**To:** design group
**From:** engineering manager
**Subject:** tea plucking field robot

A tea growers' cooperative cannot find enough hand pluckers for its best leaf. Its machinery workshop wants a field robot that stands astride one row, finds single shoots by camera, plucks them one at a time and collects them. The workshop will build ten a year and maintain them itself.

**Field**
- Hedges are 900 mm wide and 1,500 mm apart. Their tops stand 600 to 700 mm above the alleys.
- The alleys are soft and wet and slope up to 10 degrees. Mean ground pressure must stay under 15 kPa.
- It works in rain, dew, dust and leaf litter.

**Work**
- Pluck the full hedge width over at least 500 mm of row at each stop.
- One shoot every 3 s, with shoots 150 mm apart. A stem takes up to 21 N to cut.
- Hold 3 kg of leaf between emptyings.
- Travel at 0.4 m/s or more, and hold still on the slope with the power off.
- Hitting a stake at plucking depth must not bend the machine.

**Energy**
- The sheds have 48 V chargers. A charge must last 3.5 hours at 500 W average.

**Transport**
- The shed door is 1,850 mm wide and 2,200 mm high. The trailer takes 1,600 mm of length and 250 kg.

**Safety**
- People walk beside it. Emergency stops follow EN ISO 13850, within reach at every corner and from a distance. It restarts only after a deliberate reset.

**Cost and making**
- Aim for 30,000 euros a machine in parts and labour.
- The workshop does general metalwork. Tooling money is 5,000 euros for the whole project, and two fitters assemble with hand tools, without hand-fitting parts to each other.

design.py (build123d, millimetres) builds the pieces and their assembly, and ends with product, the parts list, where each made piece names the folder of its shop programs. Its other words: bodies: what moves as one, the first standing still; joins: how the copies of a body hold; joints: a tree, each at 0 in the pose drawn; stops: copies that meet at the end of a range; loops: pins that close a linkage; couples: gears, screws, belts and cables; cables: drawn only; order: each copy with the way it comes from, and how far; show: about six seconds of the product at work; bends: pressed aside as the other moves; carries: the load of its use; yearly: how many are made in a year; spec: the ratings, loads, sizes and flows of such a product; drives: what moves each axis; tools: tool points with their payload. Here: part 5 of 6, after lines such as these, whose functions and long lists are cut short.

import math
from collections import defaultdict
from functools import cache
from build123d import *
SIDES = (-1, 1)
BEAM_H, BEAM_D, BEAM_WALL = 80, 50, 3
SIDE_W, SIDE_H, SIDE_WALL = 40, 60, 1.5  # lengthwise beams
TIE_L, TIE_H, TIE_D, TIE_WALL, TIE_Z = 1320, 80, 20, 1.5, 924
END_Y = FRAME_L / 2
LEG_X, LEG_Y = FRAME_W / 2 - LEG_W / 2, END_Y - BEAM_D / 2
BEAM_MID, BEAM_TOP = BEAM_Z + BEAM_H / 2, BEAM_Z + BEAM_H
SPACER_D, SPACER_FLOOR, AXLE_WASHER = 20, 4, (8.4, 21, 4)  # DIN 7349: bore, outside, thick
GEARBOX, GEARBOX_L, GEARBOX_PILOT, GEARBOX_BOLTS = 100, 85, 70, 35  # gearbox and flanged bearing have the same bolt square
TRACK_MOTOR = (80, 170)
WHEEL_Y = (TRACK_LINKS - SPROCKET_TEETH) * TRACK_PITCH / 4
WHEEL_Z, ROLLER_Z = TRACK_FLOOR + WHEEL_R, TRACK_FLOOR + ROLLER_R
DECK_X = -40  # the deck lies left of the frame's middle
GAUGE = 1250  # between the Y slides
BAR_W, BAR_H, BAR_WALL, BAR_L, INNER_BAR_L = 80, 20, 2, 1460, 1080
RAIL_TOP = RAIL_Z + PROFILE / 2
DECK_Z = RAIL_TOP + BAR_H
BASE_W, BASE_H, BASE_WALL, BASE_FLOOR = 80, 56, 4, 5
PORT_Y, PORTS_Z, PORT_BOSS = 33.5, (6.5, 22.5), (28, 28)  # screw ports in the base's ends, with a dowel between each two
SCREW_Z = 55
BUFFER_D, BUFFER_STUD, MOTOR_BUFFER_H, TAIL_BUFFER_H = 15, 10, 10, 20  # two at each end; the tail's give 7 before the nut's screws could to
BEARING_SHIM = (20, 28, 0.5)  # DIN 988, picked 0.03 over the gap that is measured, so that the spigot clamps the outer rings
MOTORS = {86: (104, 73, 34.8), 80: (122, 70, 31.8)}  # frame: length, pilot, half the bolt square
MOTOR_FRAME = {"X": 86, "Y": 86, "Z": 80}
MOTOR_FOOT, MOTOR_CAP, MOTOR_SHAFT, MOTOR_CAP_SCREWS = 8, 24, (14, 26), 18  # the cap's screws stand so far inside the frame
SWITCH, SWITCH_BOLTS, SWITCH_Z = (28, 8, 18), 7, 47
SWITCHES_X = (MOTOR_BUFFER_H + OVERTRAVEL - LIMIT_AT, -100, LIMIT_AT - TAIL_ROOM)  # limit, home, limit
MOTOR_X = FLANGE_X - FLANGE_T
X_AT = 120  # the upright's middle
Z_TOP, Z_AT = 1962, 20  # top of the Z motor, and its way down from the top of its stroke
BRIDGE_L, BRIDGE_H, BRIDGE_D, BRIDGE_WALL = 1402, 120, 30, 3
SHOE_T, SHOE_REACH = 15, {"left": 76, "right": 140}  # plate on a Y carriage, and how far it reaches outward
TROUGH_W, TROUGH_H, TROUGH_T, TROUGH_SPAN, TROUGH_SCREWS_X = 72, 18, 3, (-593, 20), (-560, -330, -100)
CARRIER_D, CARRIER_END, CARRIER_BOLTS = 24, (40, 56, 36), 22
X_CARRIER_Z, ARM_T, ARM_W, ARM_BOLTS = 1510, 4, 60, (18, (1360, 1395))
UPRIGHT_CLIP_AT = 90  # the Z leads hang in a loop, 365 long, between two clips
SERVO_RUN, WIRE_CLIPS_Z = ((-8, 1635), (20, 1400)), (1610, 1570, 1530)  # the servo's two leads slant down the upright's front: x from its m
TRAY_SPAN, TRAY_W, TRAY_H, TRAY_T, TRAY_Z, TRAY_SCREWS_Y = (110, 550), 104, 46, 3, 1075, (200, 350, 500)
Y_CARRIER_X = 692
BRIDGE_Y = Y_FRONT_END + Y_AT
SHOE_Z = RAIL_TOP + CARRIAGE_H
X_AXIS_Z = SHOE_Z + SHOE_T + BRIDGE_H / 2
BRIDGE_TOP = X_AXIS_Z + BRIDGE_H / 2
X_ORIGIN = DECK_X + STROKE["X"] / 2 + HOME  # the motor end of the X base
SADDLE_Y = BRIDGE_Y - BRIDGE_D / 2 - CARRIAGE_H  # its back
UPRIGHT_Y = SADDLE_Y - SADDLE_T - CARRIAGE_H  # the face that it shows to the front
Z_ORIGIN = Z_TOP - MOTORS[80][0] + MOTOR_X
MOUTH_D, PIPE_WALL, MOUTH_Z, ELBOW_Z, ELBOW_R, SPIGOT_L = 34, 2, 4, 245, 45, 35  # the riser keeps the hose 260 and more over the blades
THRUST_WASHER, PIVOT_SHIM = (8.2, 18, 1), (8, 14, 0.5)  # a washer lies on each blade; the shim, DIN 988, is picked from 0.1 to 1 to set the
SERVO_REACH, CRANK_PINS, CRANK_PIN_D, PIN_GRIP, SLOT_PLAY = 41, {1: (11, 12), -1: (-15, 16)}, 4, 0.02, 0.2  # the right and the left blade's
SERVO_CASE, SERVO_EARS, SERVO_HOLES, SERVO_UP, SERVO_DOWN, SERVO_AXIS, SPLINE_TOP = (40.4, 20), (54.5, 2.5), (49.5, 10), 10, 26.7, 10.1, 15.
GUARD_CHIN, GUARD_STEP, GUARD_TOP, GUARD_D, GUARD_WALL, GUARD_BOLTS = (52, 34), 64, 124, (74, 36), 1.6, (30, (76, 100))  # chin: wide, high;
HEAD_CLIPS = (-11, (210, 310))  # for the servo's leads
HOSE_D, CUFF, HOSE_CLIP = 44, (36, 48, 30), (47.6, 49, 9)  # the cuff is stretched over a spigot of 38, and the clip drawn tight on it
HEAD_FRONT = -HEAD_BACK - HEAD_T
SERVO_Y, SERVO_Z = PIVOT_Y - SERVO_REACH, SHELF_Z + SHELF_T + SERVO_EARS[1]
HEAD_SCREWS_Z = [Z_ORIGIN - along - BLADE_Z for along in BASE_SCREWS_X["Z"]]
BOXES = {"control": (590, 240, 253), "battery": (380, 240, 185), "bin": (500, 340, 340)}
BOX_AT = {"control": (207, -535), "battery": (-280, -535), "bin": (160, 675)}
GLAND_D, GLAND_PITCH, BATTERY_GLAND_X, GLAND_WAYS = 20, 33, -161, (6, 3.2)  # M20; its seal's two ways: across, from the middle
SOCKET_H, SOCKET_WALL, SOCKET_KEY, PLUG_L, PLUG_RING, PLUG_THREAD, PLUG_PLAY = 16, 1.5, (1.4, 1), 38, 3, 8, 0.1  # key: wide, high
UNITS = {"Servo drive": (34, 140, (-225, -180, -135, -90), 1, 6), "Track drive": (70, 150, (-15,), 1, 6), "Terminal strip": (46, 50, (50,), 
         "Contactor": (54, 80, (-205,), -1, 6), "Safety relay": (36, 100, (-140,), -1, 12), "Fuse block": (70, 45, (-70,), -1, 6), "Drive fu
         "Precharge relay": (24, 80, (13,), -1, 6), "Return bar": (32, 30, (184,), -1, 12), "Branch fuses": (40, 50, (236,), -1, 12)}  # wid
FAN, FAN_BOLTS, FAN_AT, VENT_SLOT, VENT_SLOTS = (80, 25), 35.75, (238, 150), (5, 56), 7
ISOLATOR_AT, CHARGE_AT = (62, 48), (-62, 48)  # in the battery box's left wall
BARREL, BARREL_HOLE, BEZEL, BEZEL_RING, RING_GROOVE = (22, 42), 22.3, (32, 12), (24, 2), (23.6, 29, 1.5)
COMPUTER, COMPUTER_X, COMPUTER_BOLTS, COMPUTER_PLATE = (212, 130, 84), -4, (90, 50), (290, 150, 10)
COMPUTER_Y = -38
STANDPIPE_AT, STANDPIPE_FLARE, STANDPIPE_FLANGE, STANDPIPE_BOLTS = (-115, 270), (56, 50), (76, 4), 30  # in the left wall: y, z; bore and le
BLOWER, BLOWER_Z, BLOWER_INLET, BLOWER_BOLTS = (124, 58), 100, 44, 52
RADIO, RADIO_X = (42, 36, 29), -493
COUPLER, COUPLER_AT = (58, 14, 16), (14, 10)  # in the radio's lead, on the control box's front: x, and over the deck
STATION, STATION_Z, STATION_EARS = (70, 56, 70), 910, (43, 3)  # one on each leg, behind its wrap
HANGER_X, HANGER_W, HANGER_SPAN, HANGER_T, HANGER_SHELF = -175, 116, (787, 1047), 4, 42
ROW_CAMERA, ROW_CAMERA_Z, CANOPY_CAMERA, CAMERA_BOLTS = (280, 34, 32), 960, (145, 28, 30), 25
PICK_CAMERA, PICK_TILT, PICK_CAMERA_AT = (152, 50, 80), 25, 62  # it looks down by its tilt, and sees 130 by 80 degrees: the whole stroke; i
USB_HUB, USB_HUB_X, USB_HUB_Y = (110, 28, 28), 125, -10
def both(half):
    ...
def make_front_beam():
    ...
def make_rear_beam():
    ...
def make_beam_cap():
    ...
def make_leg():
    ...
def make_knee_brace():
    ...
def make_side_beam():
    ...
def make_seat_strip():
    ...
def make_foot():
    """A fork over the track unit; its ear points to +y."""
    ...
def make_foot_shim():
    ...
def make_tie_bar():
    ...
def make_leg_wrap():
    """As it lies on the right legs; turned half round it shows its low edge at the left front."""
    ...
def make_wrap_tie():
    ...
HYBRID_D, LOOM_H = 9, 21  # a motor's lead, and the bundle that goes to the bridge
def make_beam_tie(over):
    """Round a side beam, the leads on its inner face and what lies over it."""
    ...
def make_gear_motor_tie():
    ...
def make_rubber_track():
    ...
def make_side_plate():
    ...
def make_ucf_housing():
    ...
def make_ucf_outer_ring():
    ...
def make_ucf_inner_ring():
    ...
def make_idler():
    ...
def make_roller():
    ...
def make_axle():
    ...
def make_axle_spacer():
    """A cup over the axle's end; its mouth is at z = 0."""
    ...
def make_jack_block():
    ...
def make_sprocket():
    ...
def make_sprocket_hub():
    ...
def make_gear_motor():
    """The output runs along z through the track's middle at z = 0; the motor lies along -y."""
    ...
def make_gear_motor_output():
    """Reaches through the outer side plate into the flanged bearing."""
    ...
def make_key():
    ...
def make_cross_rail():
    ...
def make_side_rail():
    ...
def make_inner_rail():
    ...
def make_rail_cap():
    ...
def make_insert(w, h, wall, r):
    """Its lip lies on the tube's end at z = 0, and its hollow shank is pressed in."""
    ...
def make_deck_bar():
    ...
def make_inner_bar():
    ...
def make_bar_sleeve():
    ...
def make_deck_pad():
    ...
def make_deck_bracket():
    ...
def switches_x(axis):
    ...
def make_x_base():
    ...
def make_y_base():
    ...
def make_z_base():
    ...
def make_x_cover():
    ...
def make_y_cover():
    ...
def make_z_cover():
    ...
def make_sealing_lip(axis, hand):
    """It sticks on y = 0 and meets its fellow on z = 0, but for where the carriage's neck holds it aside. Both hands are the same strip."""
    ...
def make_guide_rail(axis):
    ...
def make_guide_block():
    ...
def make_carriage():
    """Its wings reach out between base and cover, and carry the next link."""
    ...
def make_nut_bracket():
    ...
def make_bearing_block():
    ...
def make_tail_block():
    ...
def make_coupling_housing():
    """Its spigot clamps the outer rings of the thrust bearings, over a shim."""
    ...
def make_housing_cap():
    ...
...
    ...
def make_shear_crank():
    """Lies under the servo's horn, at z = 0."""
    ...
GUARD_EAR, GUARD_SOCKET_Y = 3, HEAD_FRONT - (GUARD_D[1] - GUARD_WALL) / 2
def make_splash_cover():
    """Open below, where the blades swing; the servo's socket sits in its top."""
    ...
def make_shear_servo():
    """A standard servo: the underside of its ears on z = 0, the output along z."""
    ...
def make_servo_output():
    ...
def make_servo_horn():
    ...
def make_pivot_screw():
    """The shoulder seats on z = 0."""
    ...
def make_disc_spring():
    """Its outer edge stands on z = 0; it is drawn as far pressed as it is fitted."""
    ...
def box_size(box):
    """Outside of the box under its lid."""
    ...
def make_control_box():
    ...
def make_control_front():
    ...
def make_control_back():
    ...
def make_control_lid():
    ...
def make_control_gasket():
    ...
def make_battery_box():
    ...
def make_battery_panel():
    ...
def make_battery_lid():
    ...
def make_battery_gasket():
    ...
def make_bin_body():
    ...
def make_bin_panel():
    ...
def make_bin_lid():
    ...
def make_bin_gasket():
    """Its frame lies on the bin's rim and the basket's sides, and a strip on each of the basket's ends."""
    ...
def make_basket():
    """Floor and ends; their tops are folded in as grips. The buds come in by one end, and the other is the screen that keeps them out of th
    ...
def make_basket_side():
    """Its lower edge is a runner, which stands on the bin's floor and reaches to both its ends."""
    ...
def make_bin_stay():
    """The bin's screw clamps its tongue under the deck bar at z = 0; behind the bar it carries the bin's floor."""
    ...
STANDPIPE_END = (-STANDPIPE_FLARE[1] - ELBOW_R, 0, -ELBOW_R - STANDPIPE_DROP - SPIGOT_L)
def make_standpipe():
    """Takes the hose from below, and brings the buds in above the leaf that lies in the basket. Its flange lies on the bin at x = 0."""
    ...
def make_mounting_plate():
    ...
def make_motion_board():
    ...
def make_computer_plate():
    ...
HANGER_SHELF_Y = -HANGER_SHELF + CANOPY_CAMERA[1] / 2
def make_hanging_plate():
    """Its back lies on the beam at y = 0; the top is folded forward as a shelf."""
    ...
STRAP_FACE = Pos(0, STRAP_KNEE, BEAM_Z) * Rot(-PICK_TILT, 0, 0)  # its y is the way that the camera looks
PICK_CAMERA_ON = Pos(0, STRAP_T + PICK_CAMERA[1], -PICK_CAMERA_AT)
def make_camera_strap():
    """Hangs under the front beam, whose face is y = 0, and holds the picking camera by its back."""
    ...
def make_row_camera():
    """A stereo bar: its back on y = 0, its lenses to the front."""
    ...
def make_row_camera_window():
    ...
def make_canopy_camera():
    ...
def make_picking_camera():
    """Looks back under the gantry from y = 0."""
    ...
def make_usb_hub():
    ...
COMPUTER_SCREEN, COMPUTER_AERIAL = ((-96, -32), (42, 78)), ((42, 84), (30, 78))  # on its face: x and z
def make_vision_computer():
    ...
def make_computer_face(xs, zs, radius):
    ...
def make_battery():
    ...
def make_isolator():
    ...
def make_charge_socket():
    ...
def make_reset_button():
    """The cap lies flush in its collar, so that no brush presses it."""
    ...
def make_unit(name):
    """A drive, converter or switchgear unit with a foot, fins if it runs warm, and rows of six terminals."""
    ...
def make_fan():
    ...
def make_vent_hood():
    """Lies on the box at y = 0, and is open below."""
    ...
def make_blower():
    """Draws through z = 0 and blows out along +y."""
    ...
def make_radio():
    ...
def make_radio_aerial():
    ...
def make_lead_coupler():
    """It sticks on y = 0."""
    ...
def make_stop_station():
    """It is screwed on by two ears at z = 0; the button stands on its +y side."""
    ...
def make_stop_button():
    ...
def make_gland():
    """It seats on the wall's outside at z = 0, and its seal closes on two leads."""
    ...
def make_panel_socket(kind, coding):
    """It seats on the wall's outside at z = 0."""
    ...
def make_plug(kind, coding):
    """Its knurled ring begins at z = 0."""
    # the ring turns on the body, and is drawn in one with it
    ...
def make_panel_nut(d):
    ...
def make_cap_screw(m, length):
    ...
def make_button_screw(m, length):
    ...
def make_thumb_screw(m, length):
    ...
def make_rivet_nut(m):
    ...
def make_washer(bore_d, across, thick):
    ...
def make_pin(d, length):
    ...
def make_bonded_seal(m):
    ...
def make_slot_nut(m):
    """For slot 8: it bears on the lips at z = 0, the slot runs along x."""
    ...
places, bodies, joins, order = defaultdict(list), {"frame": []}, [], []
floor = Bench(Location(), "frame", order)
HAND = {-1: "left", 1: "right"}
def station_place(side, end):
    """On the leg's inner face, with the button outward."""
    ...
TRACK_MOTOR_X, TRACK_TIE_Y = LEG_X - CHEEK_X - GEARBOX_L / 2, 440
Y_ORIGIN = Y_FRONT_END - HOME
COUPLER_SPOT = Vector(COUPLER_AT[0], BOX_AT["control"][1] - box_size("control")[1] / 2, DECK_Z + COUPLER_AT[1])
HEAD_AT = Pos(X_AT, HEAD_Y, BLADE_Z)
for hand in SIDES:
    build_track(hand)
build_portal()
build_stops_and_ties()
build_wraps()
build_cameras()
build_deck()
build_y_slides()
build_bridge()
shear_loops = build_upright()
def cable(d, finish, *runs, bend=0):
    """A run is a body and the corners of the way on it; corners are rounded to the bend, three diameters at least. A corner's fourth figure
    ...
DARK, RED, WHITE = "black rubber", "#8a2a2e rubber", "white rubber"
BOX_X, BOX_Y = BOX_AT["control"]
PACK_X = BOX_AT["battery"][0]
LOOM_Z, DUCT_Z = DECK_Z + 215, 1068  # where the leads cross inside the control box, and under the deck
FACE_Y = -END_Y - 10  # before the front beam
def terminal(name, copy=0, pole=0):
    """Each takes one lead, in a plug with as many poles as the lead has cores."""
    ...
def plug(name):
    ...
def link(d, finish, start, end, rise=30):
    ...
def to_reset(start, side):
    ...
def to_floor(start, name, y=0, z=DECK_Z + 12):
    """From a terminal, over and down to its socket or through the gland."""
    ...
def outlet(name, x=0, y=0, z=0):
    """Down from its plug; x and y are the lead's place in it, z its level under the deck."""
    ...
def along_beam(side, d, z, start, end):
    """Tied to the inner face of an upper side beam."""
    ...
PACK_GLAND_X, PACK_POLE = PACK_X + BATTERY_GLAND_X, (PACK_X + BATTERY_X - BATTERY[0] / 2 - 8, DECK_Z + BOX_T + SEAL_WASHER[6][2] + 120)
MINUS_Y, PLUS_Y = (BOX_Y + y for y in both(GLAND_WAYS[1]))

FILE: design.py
ISOLATOR_Y, ISOLATOR_Z, CHARGE_Y = BOX_Y + ISOLATOR_AT[0], DECK_Z + ISOLATOR_AT[1], BOX_Y + CHARGE_AT[0]
Y_PLUG_Y, Y_PLUG_Z = Y_ORIGIN + MOTOR_X - MOTORS[86][0] + MOTOR_CAP / 2, RAIL_TOP + SCREW_Z
Y_PLUGS_X = [DECK_X + side * GAUGE / 2 + MOTOR_FRAME["Y"] / 2 + 8 for side in SIDES]
X_PLUG = (X_ORIGIN - MOTOR_X + MOTORS[86][0] - MOTOR_CAP / 2, BRIDGE_Y - BRIDGE_D / 2 - SCREW_Z, X_AXIS_Z + MOTOR_FRAME["X"] / 2 + 8)
Z_PLUG = (X_AT, UPRIGHT_Y + SCREW_Z + MOTOR_FRAME["Z"] / 2 + 8, Z_TOP - MOTOR_CAP / 2)
TRACK_PLUG_Y = WHEEL_Y - GEARBOX / 2 - TRACK_MOTOR[1] - 16
SENSOR_OUT = BASE_W / 2 + SWITCH[1]

# The two carriers, from the mouth of one end bracket to the mouth of the other. Each has half its stroke and its bend to spare.
MOUTH, RISE = CARRIER_END[0] / 2, CARRIER_END[2] / 2
Y_RUNS_Z, X_RUNS_Z = (TRAY_Z + TRAY_T + RISE, SHOE_Z + SHOE_T + RISE), (BRIDGE_TOP + TROUGH_T + RISE, X_CARRIER_Z)
Y_BEND, X_BEND = 310, -330
Y_BEND_R, X_BEND_R = ((high - low) / 2 for low, high in (Y_RUNS_Z, X_RUNS_Z))
RISER_Y = BRIDGE_Y + Y_CARRIER_END - MOUTH - 15  # the leads turn up between the Y carrier's end and the X motor
Y_CARRIER = [("frame", (Y_CARRIER_X, Y_CARRIER_FOOT + MOUTH, Y_RUNS_Z[0]), (Y_CARRIER_X, Y_BEND, Y_RUNS_Z[0])),
             ("bridge", (Y_CARRIER_X, Y_BEND, Y_RUNS_Z[1]), (Y_CARRIER_X, BRIDGE_Y + Y_CARRIER_END + MOUTH, Y_RUNS_Z[1]))]
X_CARRIER = [("bridge", (DECK_X, BRIDGE_Y, X_RUNS_Z[0]), (X_BEND, BRIDGE_Y, X_RUNS_Z[0])),
             ("saddle", (X_BEND, BRIDGE_Y, X_RUNS_Z[1]), (X_AT - 10 - MOUTH, BRIDGE_Y, X_RUNS_Z[1]))]

# The Z leads hang from the saddle's clip and rise in a spiral wrap to the upright's. The loop sinks half as far as the upright, but is drawn on it
CLIP_OUT, CLIP_RISE = CLIP_AXIS["P-clip"]
LEAD_OUT, LEAD_RISE = CLIP_AXIS["Lead clip"]
SADDLE_CLIP = Vector(X_AT, SADDLE_Y, CLIP_RISE) + SADDLE_CLIP_SPOT + LOOP_ACROSS * CLIP_OUT
UPRIGHT_CLIP = Vector(X_AT + BASE_W / 2 + CLIP_RISE, UPRIGHT_Y + PORTS_Z[0] + CLIP_OUT, Z_ORIGIN - UPRIGHT_CLIP_AT)
LOOP_R = 45
Z_LOOP = [Vector(X_AT + 134, -218, 1395), Vector(X_AT + 108, -250, 1530), UPRIGHT_CLIP + (8, -2, -26)]
SKIN_X, SKIN_Y = X_AT + BASE_W / 2 + 5, UPRIGHT_Y - 4  # on the upright's right wall and on its front


def to_bridge(name, x, z):
    """Under the deck, along the right side beam to the Y carrier and through it; x and z are the lead's place in the bundle."""
    shared, rest = name == "servo", BEAM_MID + (SIDE_H + LOOM_H) / 2
    under = [(Y_CARRIER_X + x, BOX_Y - x, DUCT_Z + z), *[(LEG_X - 8 + x, y, rest + z) for y in (-480, -100)], (Y_CARRIER_X + x, 70, Y_RUNS_Z[0] + z)]
    return [("frame", *outlet(name, 0, (z - 4) / 2 * shared, z), *under, (Y_CARRIER_X + x, Y_BEND - z, Y_RUNS_Z[0] + z, Y_BEND_R - z)),
            ("bridge", (Y_CARRIER_X + x, Y_BEND - z, Y_RUNS_Z[1] - z, Y_BEND_R - z), (Y_CARRIER_X + x, RISER_Y, Y_RUNS_Z[1] - z))]


def to_upright(name, u, v):
    """On along the bridge, through the X carrier and round the loop."""
    low, high = X_RUNS_Z[0] + v, X_RUNS_Z[1] - v
    level, rising = LOOP_ACROSS * u + (0, 0, -v), Vector(u, v, 0)
    return [*to_bridge(name, u, v + 4),
            ("bridge", (Y_CARRIER_X + u, RISER_Y, low + 4), (600, BRIDGE_Y + u, low + 4), (60, BRIDGE_Y + u, low), (X_BEND + v, BRIDGE_Y + u, low, X_BEND_R - v)),
            ("saddle", (X_BEND + v, BRIDGE_Y + u, high, X_BEND_R - v), (X_AT + 40, BRIDGE_Y + u, high), SADDLE_CLIP + level - LOOP_WAY * 30, SADDLE_CLIP + level + LOOP_WAY * 20),
            ("upright", (*(Z_LOOP[0] + rising), LOOP_R), *(spot + rising for spot in Z_LOOP[1:]), UPRIGHT_CLIP + rising + (0, 0, 25))]


def to_track(side):
    """Over the crop to the rear leg, down it in two clips, and along the top of the motor."""
    leg, face, over = LEG_X - LEAD_OUT, END_Y - BEAM_D - LEAD_RISE, WHEEL_Z + (TRACK_MOTOR[0] + HYBRID_D) / 2
    down = [(655, 575, 930), (655, face, 830), (leg, face, 770), (leg, face, 470), (650, 560, 400)]
    motor = [(490, 230), (490, over), (390, over), (330, over + 20), (TRACK_PLUG_Y - 40, over + 20), (TRACK_PLUG_Y - 40, WHEEL_Z), (TRACK_PLUG_Y, WHEEL_Z)]
    return cable(HYBRID_D, DARK, ("frame", *outlet(f"{HAND[side]} track", z=-16), (side * 640, BOX_Y, DUCT_Z - 16), *along_beam(side, HYBRID_D, 0, -490, 500),
                                  *[(side * x, y, z) for x, y, z in down], *[(side * TRACK_MOTOR_X, y, z) for y, z in motor]))


def to_stops(side):
    """To the front station of one side, and from it to the rear one."""
    def gland(end, upper):
        at = station_place(side, end) * Pos(-side * end * upper * 12, -STATION[1] / 2 - 6, STATION[2] / 2)
        return [at.position, (at * Pos(0, -16, 0)).position]

    return [cable(4, DARK, ("frame", *outlet("stops", x=2.5 * side, z=12), (side * 630, BOX_Y - 12, DUCT_Z + 12), (side * 630, BOX_Y - 30, STATION_Z - 12), *gland(-1, -1)[::-1])),
            cable(4, DARK, ("frame", *gland(-1, 1), *along_beam(side, 4, -14, -500, 500), *gland(1, 1)[::-1]))]


def sensor_leads(axis, body, spot):
    """One lead from switch to switch; spot gives a place on the slide's wall."""
    xs = switches_x(axis)
    return [cable(3, DARK, (body, spot(a + SWITCH[0] / 2), spot(b - SWITCH[0] / 2))) for a, b in zip(xs, xs[1:])]


def y_sensors(side):
    def spot(x):
        return (DECK_X + side * GAUGE / 2 - SENSOR_OUT + 4, Y_ORIGIN + x, RAIL_TOP + SWITCH_Z)

    beside = spot(0)[0] - 14
    way = [(beside, BOX_Y + 12, DUCT_Z + 8), (beside, Y_ORIGIN - 20, DUCT_Z + 8), spot(-16), spot(SENSOR_END)]
    return [cable(3, DARK, ("frame", *outlet(f"{HAND[side]} Y switches", z=8), *way)), *sensor_leads("Y", "frame", spot)]


def x_sensor(x):
    return (X_ORIGIN - x, BRIDGE_Y - BRIDGE_D / 2 - SWITCH_Z, X_AXIS_Z - SENSOR_OUT + 4)


def z_sensor(x):
    return (X_AT - SENSOR_OUT + 4, UPRIGHT_Y + SWITCH_Z, Z_ORIGIN - x)


SENSOR_END = SWITCHES_X[0] - SWITCH[0] / 2
COMPUTER_AT = Vector(PACK_X + COMPUTER_X, BOX_Y + COMPUTER_Y, DECK_Z + BOXES["battery"][2] + COMPUTER_PLATE[2])
SOCKETS = [COMPUTER_AT + (5, -COMPUTER[1] / 2 - 12, 58), COMPUTER_AT + (-5, -COMPUTER[1] / 2 - 10, 32)]
HUB_Y, HUB_Z = USB_HUB_Y - LEG_Y - USB_HUB[1] / 2, BEAM_TOP + USB_HUB[2] / 2
CANOPY_END = (HANGER_X + CANOPY_CAMERA[0] / 2, HANGER_SHELF_Y - END_Y, HANGER_SPAN[1] + CANOPY_CAMERA[2] / 2)
ROW_Y = -END_Y - HANGER_T - ROW_CAMERA[1] / 2
PICK_SOCKETS = [(Pos(0, -END_Y, 0) * STRAP_FACE * PICK_CAMERA_ON * Pos(*spot)).position for spot in ((PICK_CAMERA[0] / 2, -PICK_CAMERA[1] / 2, 15), (50, -PICK_CAMERA[1], 25))]
BLOWER_END = (BOX_AT["bin"][0] + box_size("bin")[0] / 2 + BLOWER[1] + 38, BOX_AT["bin"][1], DECK_Z + BLOWER_Z)
INTAKE = Vector(*BOX_AT["bin"], DECK_Z) + (-box_size("bin")[0] / 2, *STANDPIPE_AT) + STANDPIPE_END
COUPLER_ENDS = [COUPLER_SPOT + (x, -COUPLER[1] / 2, 0) for x in both(COUPLER[0] / 2)]
HEAD_SOCKET = HEAD_AT.position + (0, GUARD_SOCKET_Y, GUARD_TOP)
X_COIL = [Vector(X_PLUG) + spot for spot in ((-4, 50, 18), (-4, -40, 18), (-76, -40, 30), (-76, 50, 42), (0, 50, 42), (0, 0, 42))]  # spare lead, on top of the motor


def to_servo(finish, u, v):
    """Over the top of the upright's front, down it and through the head's two clips to its plug."""
    lead = [(SKIN_X, SKIN_Y - 2, 1785 + u), (X_AT - 36, SKIN_Y - 2, 1785 + u), (X_AT - 30 + v / 2, SKIN_Y, 1700), *((X_AT + x + v / 2, SKIN_Y, z) for x, z in SERVO_RUN)]
    clips = [HEAD_AT.position + (HEAD_CLIPS[0] + LEAD_OUT + v / 2, HEAD_FRONT - LEAD_RISE, z) for z in (max(HEAD_SCREWS_Z) + 40, HEAD_CLIPS[1][0] - 8)]
    end = HEAD_SOCKET + (v / 2, 0, SOCKET_H - PLUG_THREAD + PLUG_L)
    return cable(4, finish, *to_upright("servo", u, v), ("upright", *lead, *clips, end + (0, 0, 10), end))


DRIVES = [("Servo drive", k) for k in range(len(UNITS["Servo drive"][2]))] + [("Track drive", 0)]
SERVO_AXES = ("left Y", "right Y", "X", "Z")

# Supply rails
#   48 V, 60 A: battery, with its own protection and fuse > isolator > fuse block; all returns meet on the return bar. The converters hang on the fuse block
#       directly. The drives get it through the contactor (100 A), each by a fuse of its own. The precharge relay first fills their capacitors through 22 ohms
#       (2.4 A at most) and only then closes the contactor. At rated load the picker's drives take 34 A and the tracks 20 A, never both at once.
#       The charge socket goes to the battery's charge port.
#   24 V, 12 A (9 in use): converter 1 > 4 mm2 > branch fuses > safety relay and contactor coil (2 A, 0.25 mm2); motion board and fan (3.15 A, 0.34 mm2);
#       and over the terminal strip the blower (6.3 A, 0.75 mm2) and the bus lead (5 A, 0.5 mm2) to every drive, for its logic, six brakes and twelve switches.
#       Each drive limits its switches' supply to 0.2 A.
#   12 V, 25 A (6.5 in use): converter 2 > 4 mm2 > branch fuses > terminal strip > vision computer (8 A, 1 mm2) and radio receiver (1 A, 0.5 mm2).
#       The computer feeds the USB hub and its three cameras.
#   7.4 V, 3 A: the motion board's own step-down converter > resettable fuse > shunt > switch > shear servo (1.2 A at its rated torque, 3.6 A stalled).
#       Over 1.8 A for 0.1 s is a jam: the board holds Z and opens the blades, and if the current stays it switches the servo off. Its 3.3 V come straight from the 24 V.
# Drivers and inputs
#   Left Y, right Y, X and Z motors (11 A rated, 33 A peak; Z half of that): servo drives 1 to 4 (36 A peak), each by one hybrid cable of 9 with
#       1.5 mm2 cores, encoder pairs and a brake pair. X runs through the Y carrier, Z through both and the loop.
#   Limit and home switches: three a screw, by one five-core lead to the inputs of that screw's drive. The two Y drives stop if they differ by 0.5.
#   Track motors (11 A rated, 28 A peak), their encoders and brakes: the dual track drive (30 A peak), by a hybrid cable of 9 down each rear leg.
#   Shear servo: 7.4 V by the red lead, ground and pulse by the dark one, from the motion board through both carriers and the loop to the head's plug.
#   Fan: the motion board's switched output. Blower: 24 V through the safety relay, and a speed signal from the motion board, in one lead of 5.
#   Bus lead, from the terminal strip through all five drives and back: the motion board's CAN, the two torque-off channels and 24 V. CAN goes on to the computer.
#   The four stop buttons and the radio's stop relay lie in series on both channels of the safety relay. It cuts the blower at once, and through a
#       switch on the motion board the shear servo; the drives brake, and 0.3 s later it drops their torque and the contactor, and the six brakes close.
#       After a stop, and after switching on, all this stays off until the reset button is pressed and let go. The contactor's mirror contact lies in series
#       with the button, so the relay takes no reset unless the contactor has opened, and none from a button that sticks.
#   With the head down the Y drives are limited to 150 N together, X to 150 N and both axes to 100 mm/s, and the tracks run only while Z stands on its home switch.
#   Leads of 24 and 12 V have both their cores in one sheath.
cables = [
    *[cable(CARRIER_D, "#26262a plastic", *runs) for runs in (Y_CARRIER, X_CARRIER)],
    cable(CARRIER_D, "#4a4a4e plastic", ("upright", Z_LOOP[0] + (Z_LOOP[1] - Z_LOOP[0]) * 0.2, *Z_LOOP[1:])),
    cable(HOSE_D, "#3a3a36 rubber", ("upright", *(HEAD_AT.position + (0, ELBOW_R + SPIGOT_L + y, SPIGOT_Z) for y in (0, 45))), ("frame", INTAKE - (0, 0, 135), INTAKE)),
    # 48 V
    cable(6, RED, ("frame", (PACK_POLE[0], ISOLATOR_Y, PACK_POLE[1]), (PACK_GLAND_X, ISOLATOR_Y, PACK_POLE[1]), (PACK_GLAND_X, ISOLATOR_Y, ISOLATOR_Z + BARREL[0] / 2))),
    cable(6, DARK, ("frame", (PACK_POLE[0], CHARGE_Y, PACK_POLE[1]), (PACK_GLAND_X, CHARGE_Y, PACK_POLE[1]), (PACK_GLAND_X, CHARGE_Y, DECK_Z + CHARGE_AT[1] + BARREL[0] / 2))),
    cable(6, RED, ("frame", *to_floor(terminal("Fuse block"), "battery", GLAND_WAYS[1], DUCT_Z), (PACK_GLAND_X, PLUS_Y, DUCT_Z), (PACK_GLAND_X, PLUS_Y, ISOLATOR_Z), (PACK_GLAND_X, ISOLATOR_Y - BARREL[0] / 2, ISOLATOR_Z))),
    cable(6, DARK, ("frame", *to_floor(terminal("Return bar"), "battery", -GLAND_WAYS[1], DUCT_Z), (PACK_GLAND_X, MINUS_Y, DUCT_Z), (PACK_GLAND_X, MINUS_Y, PACK_POLE[1]), (PACK_POLE[0], MINUS_Y, PACK_POLE[1]))),
    link(6, RED, terminal("Fuse block", 0, 1), terminal("Contactor"), 50), link(6, RED, terminal("Contactor", 0, 1), terminal("Drive fuses"), 58),
    link(3, RED, terminal("Fuse block", 0, 2), terminal("Precharge relay")), link(3, RED, terminal("Precharge relay", 0, 1), terminal("Contactor", 0, 2), 66),
    *[link(5, finish, terminal(source, 0, k + 1), terminal(*drive, pole), rise) for k, drive in enumerate(DRIVES)
      for finish, source, pole, rise in ((RED, "Drive fuses", 5, 30), (DARK, "Return bar", 1, 22))],
    *[link(4, RED, terminal("Fuse block", 0, 3 + k), terminal("Converter", k), 80) for k in range(2)],
    *[link(4, DARK, terminal("Return bar", 0, 6 + k), terminal("Converter", k, 1), 38) for k in range(2)],
    # 24 and 12 V: a heavy lead from each converter to the branch fuses, and from them to the motion board and the safety relay
    *[link(7, RED, terminal("Converter", k, 2), terminal("Branch fuses", 0, k), 30 + 8 * k) for k in range(2)],
    link(3, RED, terminal("Branch fuses", 0, 2), plug("supply")), link(3, RED, terminal("Branch fuses", 0, 3), terminal("Safety relay"), 56),
    # the other four branches, the stop circuit and the bus: each has a plug of its own on the terminal strip
    *[link(d, finish, terminal("Terminal strip", 0, pole), end, rise) for pole, (d, finish, end, rise) in enumerate([
        *[(5, RED, terminal("Branch fuses", 0, 6 + k), 52 + 6 * k) for k in range(4)],  # drives, blower, computer, radio
        (3, DARK, plug("bus"), 45), (3, DARK, plug("blower"), 52), (3, DARK, terminal("Safety relay", 0, 1), 36), (5, RED, terminal("Safety relay", 0, 2), 42),  # torque off, the blower's 24 V
        (3, DARK, terminal("Safety relay", 0, 3), 48), (6, DARK, terminal("Track drive", 0, 4), 22), (6, DARK, terminal("Servo drive", 0, 2), 48)])],  # the stop loop; both ends of the bus
    link(6, DARK, terminal("Track drive", 0, 3), terminal("Servo drive", 3, 3)), *[link(6, DARK, terminal("Servo drive", k + 1, 2), terminal("Servo drive", k, 3)) for k in range(3)],
    link(3, DARK, terminal("Safety relay", 0, 4), plug("stop")), link(3, DARK, terminal("Safety relay", 0, 5), terminal("Precharge relay", 0, 2), 38),
    link(3, DARK, terminal("Precharge relay", 0, 3), terminal("Contactor", 0, 3), 74),  # the coil
    link(3, DARK, terminal("Safety relay", 0, 7), terminal("Contactor", 0, 5)), to_reset(terminal("Contactor", 0, 4), -1), to_reset(terminal("Safety relay", 0, 6), 1),  # mirror contact and reset in series
    link(3, DARK, plug("fan"), (BOX_X + FAN_AT[0], BOX_Y + 104, DECK_Z + FAN_AT[1] + FAN[0] / 2)),
    # to the sockets
    *[cable(d, DARK, ("frame", *to_floor(start, name))) for d, start, name in [
        *[(HYBRID_D, terminal("Servo drive", k), name) for k, name in enumerate(SERVO_AXES)], *[(3, terminal("Servo drive", k, 4), f"{name} switches") for k, name in enumerate(SERVO_AXES)],
        *[(HYBRID_D, terminal("Track drive", 0, 1 + side), f"{HAND[side]} track") for side in SIDES], (5, plug("servo"), "servo"),
        *[(5, terminal("Terminal strip", 0, 12 + k), name) for k, name in enumerate(("stops", "computer", "radio", "blower"))]]],
    # motors
    *[cable(HYBRID_D, DARK, ("frame", *outlet(f"{HAND[side]} Y"), (x + 29, BOX_Y + 24, DUCT_Z), (x + 29, Y_PLUG_Y, DUCT_Z), (x + 29, Y_PLUG_Y, Y_PLUG_Z), (x, Y_PLUG_Y, Y_PLUG_Z)))
      for side, x in zip(SIDES, Y_PLUGS_X)],
    cable(HYBRID_D, DARK, *to_bridge("X", 0, -6), ("bridge", *X_COIL, X_PLUG)),
    cable(HYBRID_D, DARK, *to_upright("Z", -3, 0),
          ("upright", (SKIN_X, UPRIGHT_CLIP.Y + 8, 1760), (SKIN_X, UPRIGHT_CLIP.Y + 8, 1865), (SKIN_X, Z_PLUG[1] + 30, 1905), (X_AT, Z_PLUG[1] + 30, Z_PLUG[2]), Z_PLUG)),
    to_track(-1), to_track(1), to_servo(RED, 3, 4), to_servo(DARK, 3, -4),
    *[cable(2, finish, ("upright", *(spot + (x, 0, 0) for spot in (HEAD_SOCKET - (0, 0, 12), HEAD_SOCKET - (0, 0, 50), HEAD_AT.position + (0, SERVO_MID + 12, SERVO_Z + SERVO_DOWN)))))
      for finish, x in ((RED, 1), (DARK, -1))],
    # switches
    *y_sensors(-1), *y_sensors(1),
    cable(3, DARK, *to_bridge("X switches", -8, -3), ("bridge", (Y_CARRIER_X - 30, x_sensor(0)[1], x_sensor(0)[2] - 8), x_sensor(-16)[:2] + (x_sensor(0)[2] - 6,), x_sensor(SENSOR_END))),
    cable(3, WHITE, *to_upright("Z switches", 6, 0), ("upright", (SKIN_X, SKIN_Y, 1794), (X_AT - 46, SKIN_Y, 1794), z_sensor(-24), z_sensor(SENSOR_END))),
    *sensor_leads("X", "bridge", x_sensor), *sensor_leads("Z", "upright", z_sensor),
    # blower and stop buttons
    cable(5, DARK, ("frame", *outlet("blower", z=-8), (640, BOX_Y + 16, DUCT_Z - 8), *along_beam(1, 5, 14, -480, 490), (BLOWER_END[0] + 26, 560, DUCT_Z - 16),
                    (BLOWER_END[0] + 26, 560, BLOWER_END[2]), (BLOWER_END[0] + 26, *BLOWER_END[1:]), BLOWER_END)),
    *to_stops(-1), *to_stops(1),
    # radio, computer and cameras
    cable(4.5, DARK, ("frame", *outlet("radio", z=-8), (525, BOX_Y - 16, DUCT_Z - 8), (525, BOX_Y - 16, DECK_Z + 20), (525, -630, DECK_Z + 3), (525, FACE_Y + 2, DECK_Z + 3), (475, FACE_Y + 2, DECK_Z + 3), (418, FACE_Y + 2, DECK_Z + 3),
                      (385, FACE_Y + 2, 1192), (310, FACE_Y + 2, 1192), (190, FACE_Y + 2, DECK_Z + 8), COUPLER_ENDS[1] + (30, 0, 0), COUPLER_ENDS[1]), bend=60),
    cable(4.5, WHITE, ("frame", COUPLER_ENDS[0], COUPLER_ENDS[0] - (25, 0, 0), (-112, FACE_Y, 1178), (-170, FACE_Y + 2, DECK_Z + 3),
                       (RADIO_X + 50, FACE_Y + 2, DECK_Z + 3), (RADIO_X + RADIO[0] / 2, FACE_Y + 4, DECK_Z + 8)), bend=40),
    cable(6, DARK, ("frame", *outlet("computer"), (140, BOX_Y + 131, DUCT_Z), (140, BOX_Y + 131, 1402), (100, -600, 1402), (-60, -600, 1402), (-150, -650, 1420),
                    (-225, -662, 1450), (-255, -662, 1492), (-292, -662, 1480), (-300, -680, 1420), SOCKETS[1] + (0, -30, 0), SOCKETS[1]), bend=25),
    cable(5, DARK, ("frame", SOCKETS[0], SOCKETS[0] + (0, -20, 0), (-218, -668, 1350), (-212, -666, 1220), (-224, -666, 1110), (-130, -668, 1082), (20, FACE_Y - 8, 1070),
                    (60, FACE_Y - 8, 1104), (USB_HUB_X - 30, FACE_Y - 14, HUB_Z + 20), (USB_HUB_X - 30, FACE_Y - 8, HUB_Z), (USB_HUB_X - 30, HUB_Y, HUB_Z)), bend=70),
    cable(5, DARK, ("frame", (USB_HUB_X - 8, HUB_Y, HUB_Z), (USB_HUB_X - 8, FACE_Y - 14, HUB_Z), (70, FACE_Y - 8, 1025), (0, FACE_Y - 14, 1035), (-60, CANOPY_END[1], CANOPY_END[2]), CANOPY_END), bend=40),
    cable(5, DARK, ("frame", (USB_HUB_X + 40, HUB_Y, HUB_Z), (USB_HUB_X + 40, FACE_Y - 20, HUB_Z), (90, FACE_Y - 16, 1020), (10, FACE_Y - 16, 975), (-35, FACE_Y - 16, 1020), (5, FACE_Y - 22, 1045),
                    (45, FACE_Y - 22, 1000), (0, ROW_Y, ROW_CAMERA_Z), (HANGER_X + ROW_CAMERA[0] / 2, ROW_Y, ROW_CAMERA_Z)), bend=40),
    cable(5, DARK, ("frame", (USB_HUB_X + 16, HUB_Y, HUB_Z), (USB_HUB_X + 16, FACE_Y - 8, HUB_Z), (110, FACE_Y, 1025), (155, FACE_Y, 1005), (150, FACE_Y, 950), PICK_SOCKETS[0] + (40, 0, 0), PICK_SOCKETS[0]), bend=30),
    cable(4, DARK, ("frame", (CANOPY_END[0], CANOPY_END[1], CANOPY_END[2] - 8), (-90, CANOPY_END[1], 1040), (0, FACE_Y - 4, 965), (45, FACE_Y - 14, 950), PICK_SOCKETS[1]), bend=40),
    # two cords that stay the computer
    *[cable(3, WHITE, ("frame", COMPUTER_AT + (side * (COMPUTER[0] / 2 + 1), -50, COMPUTER[2] - 4), (PACK_X + side * (BOXES["battery"][0] / 2 - 4), COMPUTER_AT.Y - 50, DECK_Z + BOXES["battery"][2] + 1)))
      for side in SIDES],
]

if __name__ == "__main__":
    assembly = Compound(children=[
        *[at * make_side_plate() for at in places["Side plate"]],  # Side plate
        *[at * make_sprocket_hub() for at in places["Sprocket hub"]],  # Sprocket hub
        *[at * make_sprocket() for at in places["Sprocket"]],  # Sprocket
        *[at * make_idler() for at in places["Idler"]],  # Idler
        *[at * make_axle() for at in places["Axle"]],  # Axle
        *[at * make_axle_spacer() for at in places["Axle spacer"]],  # Axle spacer
        *[at * make_roller() for at in places["Roller"]],  # Roller
        *[at * make_jack_block() for at in places["Jack block"]],  # Jack block
        *[at * make_front_beam() for at in places["Front beam"]],  # Front beam
        *[at * make_side_beam() for at in places["Side beam"]],  # Side beam
        *[at * make_rear_beam() for at in places["Rear beam"]],  # Rear beam
        *[at * make_leg() for at in places["Leg"]],  # Leg
        *[at * make_knee_brace() for at in places["Knee brace"]],  # Knee brace
        *[at * make_foot() for at in places["Foot"]],  # Foot
        *[at * make_foot_shim() for at in places["Foot shim"]],  # Foot shim
        *[at * make_beam_cap() for at in places["Beam cap"]],  # Beam cap
        *[at * make_seat_strip() for at in places["Seat strip"]],  # Seat strip
        *[at * make_leg_wrap() for at in places["Leg wrap"]],  # Leg wrap
        *[at * make_tie_bar() for at in places["Tie bar"]],  # Tie bar
        *[at * make_hanging_plate() for at in places["Hanging plate"]],  # Hanging plate
        *[at * make_camera_strap() for at in places["Camera strap"]],  # Camera strap
        *[at * make_deck_pad() for at in places["Deck pad"]],  # Deck pad
        *[at * make_deck_bracket() for at in places["Deck bracket"]],  # Deck bracket
        *[at * make_inner_rail() for at in places["Inner rail"]],  # Inner rail
        *[at * make_side_rail() for at in places["Side rail"]],  # Side rail
        *[at * make_cross_rail() for at in places["Cross rail"]],  # Cross rail
        *[at * make_deck_bar() for at in places["Deck bar"]],  # Deck bar
        *[at * make_inner_bar() for at in places["Inner bar"]],  # Inner bar
        *[at * make_battery_box() for at in places["Battery box"]],  # Battery box
        *[at * make_battery_panel() for at in places["Battery panel"]],  # Battery panel
        *[at * make_battery_lid() for at in places["Battery lid"]],  # Battery lid
        *[at * make_battery_gasket() for at in places["Battery gasket"]],  # Battery gasket
        *[at * make_computer_plate() for at in places["Computer plate"]],  # Computer plate
        *[at * make_control_box() for at in places["Control box"]],  # Control box
        *[at * make_control_front() for at in places["Control front"]],  # Control front
        *[at * make_control_back() for at in places["Control back"]],  # Control back
        *[at * make_mounting_plate() for at in places["Mounting plate"]],  # Mounting plate
        *[at * make_motion_board() for at in places["Motion board"]],  # Motion board
        *[at * make_control_lid() for at in places["Control lid"]],  # Control lid
        *[at * make_control_gasket() for at in places["Control gasket"]],  # Control gasket
        *[at * make_bin_body() for at in places["Bin"]],  # Bin
        *[at * make_bin_panel() for at in places["Bin panel"]],  # Bin panel
        *[at * make_basket() for at in places["Basket"]],  # Basket
        *[at * make_basket_side() for at in places["Basket side"]],  # Basket side
        *[at * make_bin_stay() for at in places["Bin stay"]],  # Bin stay
        *[at * make_standpipe() for at in places["Standpipe"]],  # Standpipe
        *[at * make_bin_lid() for at in places["Bin lid"]],  # Bin lid
        *[at * make_bin_gasket() for at in places["Bin gasket"]],  # Bin gasket
        *[at * make_y_base() for at in places["Y base"]],  # Y base
        *[at * make_carriage() for at in places["Carriage"]],  # Carriage
        *[at * make_nut_bracket() for at in places["Nut bracket"]],  # Nut bracket
        *[at * make_bearing_block() for at in places["Bearing block"]],  # Bearing block
        *[at * make_bearing_sleeve() for at in places["Bearing sleeve"]],  # Bearing sleeve
        *[at * make_coupling_housing() for at in places["Coupling housing"]],  # Coupling housing
        *[at * make_housing_cap() for at in places["Housing cap"]],  # Housing cap
        *[at * make_motor_flange() for at in places["Motor flange"]],  # Motor flange
        *[at * make_tail_block() for at in places["Tail block"]],  # Tail block
        *[at * make_y_cover() for at in places["Y cover"]],  # Y cover
        *[at * make_carrier_tray() for at in places["Carrier tray"]],  # Carrier tray
        *[at * make_left_shoe() for at in places["Left shoe"]],  # Left shoe
        *[at * make_right_shoe() for at in places["Right shoe"]],  # Right shoe
        *[at * make_bridge_beam() for at in places["Bridge beam"]],  # Bridge beam
        *[at * make_bridge_post() for at in places["Bridge post"]],  # Bridge post
        *[at * make_x_base() for at in places["X base"]],  # X base
        *[at * make_x_cover() for at in places["X cover"]],  # X cover
        *[at * make_carrier_trough() for at in places["Carrier trough"]],  # Carrier trough
        *[at * make_z_base() for at in places["Z base"]],  # Z base
        *[at * make_z_motor_flange() for at in places["Z motor flange"]],  # Z motor flange
        *[at * make_z_cover() for at in places["Z cover"]],  # Z cover
        *[at * make_saddle_plate() for at in places["Saddle plate"]],  # Saddle plate
        *[at * make_carrier_arm() for at in places["Carrier arm"]],  # Carrier arm
        *[at * make_head_plate() for at in places["Head plate"]],  # Head plate
        *[at * make_pivot_block() for at in places["Pivot block"]],  # Pivot block
        *[at * make_servo_shelf() for at in places["Servo shelf"]],  # Servo shelf
        *[at * make_shear_crank() for at in places["Shear crank"]],  # Shear crank
        *[at * make_left_blade() for at in places["Left blade"]],  # Left blade
        *[at * make_right_blade() for at in places["Right blade"]],  # Right blade
        *[at * make_splash_cover() for at in places["Splash cover"]],  # Splash cover
        *[at * make_picking_tube() for at in places["Picking tube"]],  # Picking tube
        *[at * make_gear_motor() for at in places["Gear motor"]],  # Gear motor
        *[at * make_gear_motor_output() for at in places["Gear motor output"]],  # Gear motor output
        *[at * make_key() for at in places["Key"]],  # Key
        *[at * make_washer(*AXLE_WASHER) for at in places["Axle washer"]],  # Axle washer
        *[at * make_ucf_housing() for at in places["Flange bearing housing"]],  # Flange bearing housing
        *[at * make_ucf_outer_ring() for at in places["Flange bearing outer ring"]],  # Flange bearing outer ring
        *[at * make_ucf_inner_ring() for at in places["Flange bearing inner ring"]],  # Flange bearing inner ring
        *[at * make_rubber_track() for at in places["Rubber track"]],  # Rubber track
        *[at * make_rivet_nut(6) for at in places["Rivet nut M6"]],  # Rivet nut M6
        *[at * make_rivet_nut(5) for at in places["Rivet nut M5"]],  # Rivet nut M5
        *[at * make_rivet_nut(4) for at in places["Rivet nut M4"]],  # Rivet nut M4
        *[at * make_wrap_tie() for at in places["Wrap tie"]],  # Wrap tie
        *[at * make_beam_tie(0) for at in places["Beam tie"]],  # Beam tie
        *[at * make_beam_tie(LOOM_H) for at in places["Loom tie"]],  # Loom tie
        *[at * make_gear_motor_tie() for at in places["Gear motor tie"]],  # Gear motor tie
        *[at * make_usb_hub() for at in places["USB hub"]],  # USB hub
        *[at * make_canopy_camera() for at in places["Canopy camera"]],  # Canopy camera
        *[at * make_row_camera() for at in places["Row camera"]],  # Row camera
        *[at * make_row_camera_window() for at in places["Row camera window"]],  # Row camera window
        *[at * make_picking_camera() for at in places["Picking camera"]],  # Picking camera
        *[at * make_slot_nut(6) for at in places["Slot nut M6"]],  # Slot nut M6
        *[at * make_slot_nut(5) for at in places["Slot nut M5"]],  # Slot nut M5
        *[at * make_slot_nut(8) for at in places["Slot nut M8"]],  # Slot nut M8
        *[at * make_rail_cap() for at in places["Rail cap"]],  # Rail cap
        *[at * make_insert(BAR_W, BAR_H, BAR_WALL, 1) for at in places["Bar insert"]],  # Bar insert
        *[at * make_insert(TIE_H, TIE_D, TIE_WALL, 2 * TIE_WALL) for at in places["Tie bar insert"]],  # Tie bar insert
        *[at * make_insert(BRIDGE_H, BRIDGE_D, BRIDGE_WALL, 1) for at in places["Bridge insert"]],  # Bridge insert
        *[at * make_gland() for at in places["Cable gland"]],  # Cable gland
        *[at * make_panel_socket("Motor", "A") for at in places["Motor socket A"]],  # Motor socket A
        *[at * make_panel_socket("Motor", "B") for at in places["Motor socket B"]],  # Motor socket B
        *[at * make_panel_socket("Motor", "C") for at in places["Motor socket C"]],  # Motor socket C
        *[at * make_panel_socket("Motor", "D") for at in places["Motor socket D"]],  # Motor socket D
        *[at * make_panel_socket("Motor", "E") for at in places["Motor socket E"]],  # Motor socket E
        *[at * make_panel_socket("Motor", "F") for at in places["Motor socket F"]],  # Motor socket F
        *[at * make_panel_socket("Supply", "A") for at in places["Supply socket A"]],  # Supply socket A
        *[at * make_panel_socket("Supply", "B") for at in places["Supply socket B"]],  # Supply socket B
        *[at * make_panel_socket("Supply", "C") for at in places["Supply socket C"]],  # Supply socket C
        *[at * make_panel_socket("Supply", "D") for at in places["Supply socket D"]],  # Supply socket D
        *[at * make_panel_socket("Signal", "A") for at in places["Signal socket A"]],  # Signal socket A
        *[at * make_panel_socket("Signal", "B") for at in places["Signal socket B"]],  # Signal socket B
        *[at * make_panel_socket("Signal", "C") for at in places["Signal socket C"]],  # Signal socket C
        *[at * make_panel_socket("Signal", "D") for at in places["Signal socket D"]],  # Signal socket D
        *[at * make_panel_socket("Signal", "E") for at in places["Signal socket E"]],  # Signal socket E
        *[at * make_plug("Motor", "A") for at in places["Motor plug A"]],  # Motor plug A
        *[at * make_plug("Motor", "B") for at in places["Motor plug B"]],  # Motor plug B
        *[at * make_plug("Motor", "C") for at in places["Motor plug C"]],  # Motor plug C
        *[at * make_plug("Motor", "D") for at in places["Motor plug D"]],  # Motor plug D
        *[at * make_plug("Motor", "E") for at in places["Motor plug E"]],  # Motor plug E
        *[at * make_plug("Motor", "F") for at in places["Motor plug F"]],  # Motor plug F
        *[at * make_plug("Supply", "A") for at in places["Supply plug A"]],  # Supply plug A
        *[at * make_plug("Supply", "B") for at in places["Supply plug B"]],  # Supply plug B
        *[at * make_plug("Supply", "C") for at in places["Supply plug C"]],  # Supply plug C
        *[at * make_plug("Supply", "D") for at in places["Supply plug D"]],  # Supply plug D
        *[at * make_plug("Signal", "A") for at in places["Signal plug A"]],  # Signal plug A
        *[at * make_plug("Signal", "B") for at in places["Signal plug B"]],  # Signal plug B
        *[at * make_plug("Signal", "C") for at in places["Signal plug C"]],  # Signal plug C
        *[at * make_plug("Signal", "D") for at in places["Signal plug D"]],  # Signal plug D
        *[at * make_plug("Signal", "E") for at in places["Signal plug E"]],  # Signal plug E
        *[at * make_panel_nut(GLAND_D) for at in places["Gland nut"]],  # Gland nut
        *[at * make_isolator() for at in places["Isolator"]],  # Isolator
        *[at * make_panel_nut(BARREL[0]) for at in places["Barrel nut"]],  # Barrel nut
        *[at * make_charge_socket() for at in places["Charge socket"]],  # Charge socket
        *[at * make_reset_button() for at in places["Reset button"]],  # Reset button
        *[at * make_bonded_seal(6) for at in places["Bonded seal M6"]],  # Bonded seal M6
        *[at * make_battery() for at in places["Battery"]],  # Battery
        *[at * make_vision_computer() for at in places["Vision computer"]],  # Vision computer
        *[at * make_bonded_seal(4) for at in places["Bonded seal M4"]],  # Bonded seal M4
        *[at * make_computer_face(*COMPUTER_SCREEN, 2) for at in places["Status display"]],  # Status display
        *[at * make_computer_face(*COMPUTER_AERIAL, 9) for at in places["Network aerial"]],  # Network aerial
        *[at * make_vent_hood() for at in places["Vent hood"]],  # Vent hood
        *[at * make_unit("Servo drive") for at in places["Servo drive"]],  # Servo drive
        *[at * make_unit("Track drive") for at in places["Track drive"]],  # Track drive
        *[at * make_unit("Converter") for at in places["Converter"]],  # Converter
        *[at * make_unit("Contactor") for at in places["Contactor"]],  # Contactor
        *[at * make_unit("Safety relay") for at in places["Safety relay"]],  # Safety relay
        *[at * make_unit("Fuse block") for at in places["Fuse block"]],  # Fuse block
        *[at * make_unit("Drive fuses") for at in places["Drive fuses"]],  # Drive fuses
        *[at * make_unit("Branch fuses") for at in places["Branch fuses"]],  # Branch fuses
        *[at * make_unit("Precharge relay") for at in places["Precharge relay"]],  # Precharge relay
        *[at * make_unit("Return bar") for at in places["Return bar"]],  # Return bar
        *[at * make_unit("Terminal strip") for at in places["Terminal strip"]],  # Terminal strip
        *[at * make_fan() for at in places["Fan"]],  # Fan
        *[at * make_blower() for at in places["Blower"]],  # Blower
        *[at * make_hose_cuff() for at in places["Hose cuff"]],  # Hose cuff
        *[at * make_hose_clip() for at in places["Hose clip"]],  # Hose clip
        *[at * make_thumb_screw(4, 10) for at in places["Thumb screw"]],  # Thumb screw
        *[at * make_bar_sleeve() for at in places["Bar sleeve"]],  # Bar sleeve
        *[at * make_radio() for at in places["Radio"]],  # Radio
        *[at * make_radio_aerial() for at in places["Radio aerial"]],  # Radio aerial
        *[at * make_lead_coupler() for at in places["Lead coupler"]],  # Lead coupler
        *[at * make_wire_clip() for at in places["Wire clip"]],  # Wire clip
        *[at * make_stop_station() for at in places["Stop station"]],  # Stop station
        *[at * make_stop_button() for at in places["Stop button"]],  # Stop button
        *[at * make_guide_rail("Y") for at in places["Y guide rail"]],  # Y guide rail
        *[at * make_guide_block() for at in places["Guide block"]],  # Guide block
        *[at * make_sealing_lip("Y", -1) for at in places["Y left lip"]],  # Y left lip
        *[at * make_sealing_lip("Y", 1) for at in places["Y right lip"]],  # Y right lip
        *[at * make_ball_screw("Y") for at in places["Y ball screw"]],  # Y ball screw
        *[at * make_ball_nut() for at in places["Y ball nut"]],  # Y ball nut
        *[at * make_buffer(MOTOR_BUFFER_H) for at in places["Buffer"]],  # Buffer
        *[at * make_buffer(TAIL_BUFFER_H) for at in places["Tail buffer"]],  # Tail buffer
        *[at * make_washer(*BEARING_SHIM) for at in places["Bearing shim"]],  # Bearing shim
        *[at * make_bearing_nut() for at in places["Bearing nut"]],  # Bearing nut
        *[at * make_coupling() for at in places["Coupling"]],  # Coupling
        *[at * make_servo_motor(86) for at in places["Servo motor"]],  # Servo motor
        *[at * make_motor_shaft() for at in places["Servo motor shaft"]],  # Servo motor shaft
        *[at * make_circlip() for at in places["Circlip"]],  # Circlip
        *[at * make_limit_switch() for at in places["Limit switch"]],  # Limit switch
        *[at * make_carrier_end() for at in places["Carrier end"]],  # Carrier end
        *[at * make_guide_rail("X") for at in places["X guide rail"]],  # X guide rail
        *[at * make_sealing_lip("X", -1) for at in places["X left lip"]],  # X left lip
        *[at * make_sealing_lip("X", 1) for at in places["X right lip"]],  # X right lip
        *[at * make_ball_screw("X") for at in places["X ball screw"]],  # X ball screw
        *[at * make_ball_nut() for at in places["X ball nut"]],  # X ball nut
        *[at * make_motor_tie(86) for at in places["X motor tie"]],  # X motor tie
        *[at * make_guide_rail("Z") for at in places["Z guide rail"]],  # Z guide rail
        *[at * make_sealing_lip("Z", -1) for at in places["Z left lip"]],  # Z left lip
        *[at * make_sealing_lip("Z", 1) for at in places["Z right lip"]],  # Z right lip
        *[at * make_ball_screw("Z") for at in places["Z ball screw"]],  # Z ball screw
        *[at * make_ball_nut() for at in places["Z ball nut"]],  # Z ball nut
        *[at * make_servo_motor(80) for at in places["Brake servo motor"]],  # Brake servo motor
        *[at * make_motor_shaft() for at in places["Brake servo motor shaft"]],  # Brake servo motor shaft
        *[at * make_motor_tie(80) for at in places["Z motor tie"]],  # Z motor tie
        *[at * make_p_clip_band("P-clip") for at in places["P-clip band"]],  # P-clip band

        *[at * make_p_clip_liner("P-clip") for at in places["P-clip liner"]],  # P-clip liner
        *[at * make_p_clip_band("Lead clip") for at in places["Lead clip band"]],  # Lead clip band
        *[at * make_p_clip_liner("Lead clip") for at in places["Lead clip liner"]],  # Lead clip liner
        *[at * make_shear_servo() for at in places["Shear servo"]],  # Shear servo
        *[at * make_servo_output() for at in places["Shear servo output"]],  # Shear servo output
        *[at * make_servo_horn() for at in places["Servo horn"]],  # Servo horn
        *[at * make_pin(CRANK_PIN_D, CRANK_PINS[1][1]) for at in places["Right crank pin"]],  # Right crank pin
        *[at * make_pin(CRANK_PIN_D, CRANK_PINS[-1][1]) for at in places["Left crank pin"]],  # Left crank pin
        *[at * make_washer(*THRUST_WASHER) for at in places["Thrust washer"]],  # Thrust washer
        *[at * make_disc_spring() for at in places["Disc spring"]],  # Disc spring
        *[at * make_washer(*PIVOT_SHIM) for at in places["Pivot shim"]],  # Pivot shim
        *[at * make_pivot_screw() for at in places["Pivot screw"]],  # Pivot screw
        *[at * make_button_screw(4, 8) for at in places["Button screw M4x8"]],  # Button screw M4x8
        *[at * make_button_screw(4, 16) for at in places["Button screw M4x16"]],  # Button screw M4x16
        *[at * make_button_screw(4, 20) for at in places["Button screw M4x20"]],  # Button screw M4x20
        *[at * make_button_screw(5, 12) for at in places["Button screw M5x12"]],  # Button screw M5x12
        *[at * make_button_screw(5, 16) for at in places["Button screw M5x16"]],  # Button screw M5x16
        *[at * make_button_screw(5, 20) for at in places["Button screw M5x20"]],  # Button screw M5x20
        *[at * make_button_screw(5, 25) for at in places["Button screw M5x25"]],  # Button screw M5x25
        *[at * make_button_screw(6, 25) for at in places["Button screw M6x25"]],  # Button screw M6x25
        *[at * make_button_screw(6, 30) for at in places["Button screw M6x30"]],  # Button screw M6x30
        *[at * make_button_screw(8, 20) for at in places["Button screw M8x20"]],  # Button screw M8x20
        *[at * make_cap_screw(3, 8) for at in places["Cap screw M3x8"]],  # Cap screw M3x8
        *[at * make_cap_screw(3, 12) for at in places["Cap screw M3x12"]],  # Cap screw M3x12
        *[at * make_cap_screw(4, 8) for at in places["Cap screw M4x8"]],  # Cap screw M4x8
        *[at * make_cap_screw(4, 10) for at in places["Cap screw M4x10"]],  # Cap screw M4x10
        *[at * make_cap_screw(4, 16) for at in places["Cap screw M4x16"]],  # Cap screw M4x16
        *[at * make_cap_screw(4, 20) for at in places["Cap screw M4x20"]],  # Cap screw M4x20
        *[at * make_cap_screw(4, 35) for at in places["Cap screw M4x35"]],  # Cap screw M4x35
        *[at * make_cap_screw(5, 10) for at in places["Cap screw M5x10"]],  # Cap screw M5x10
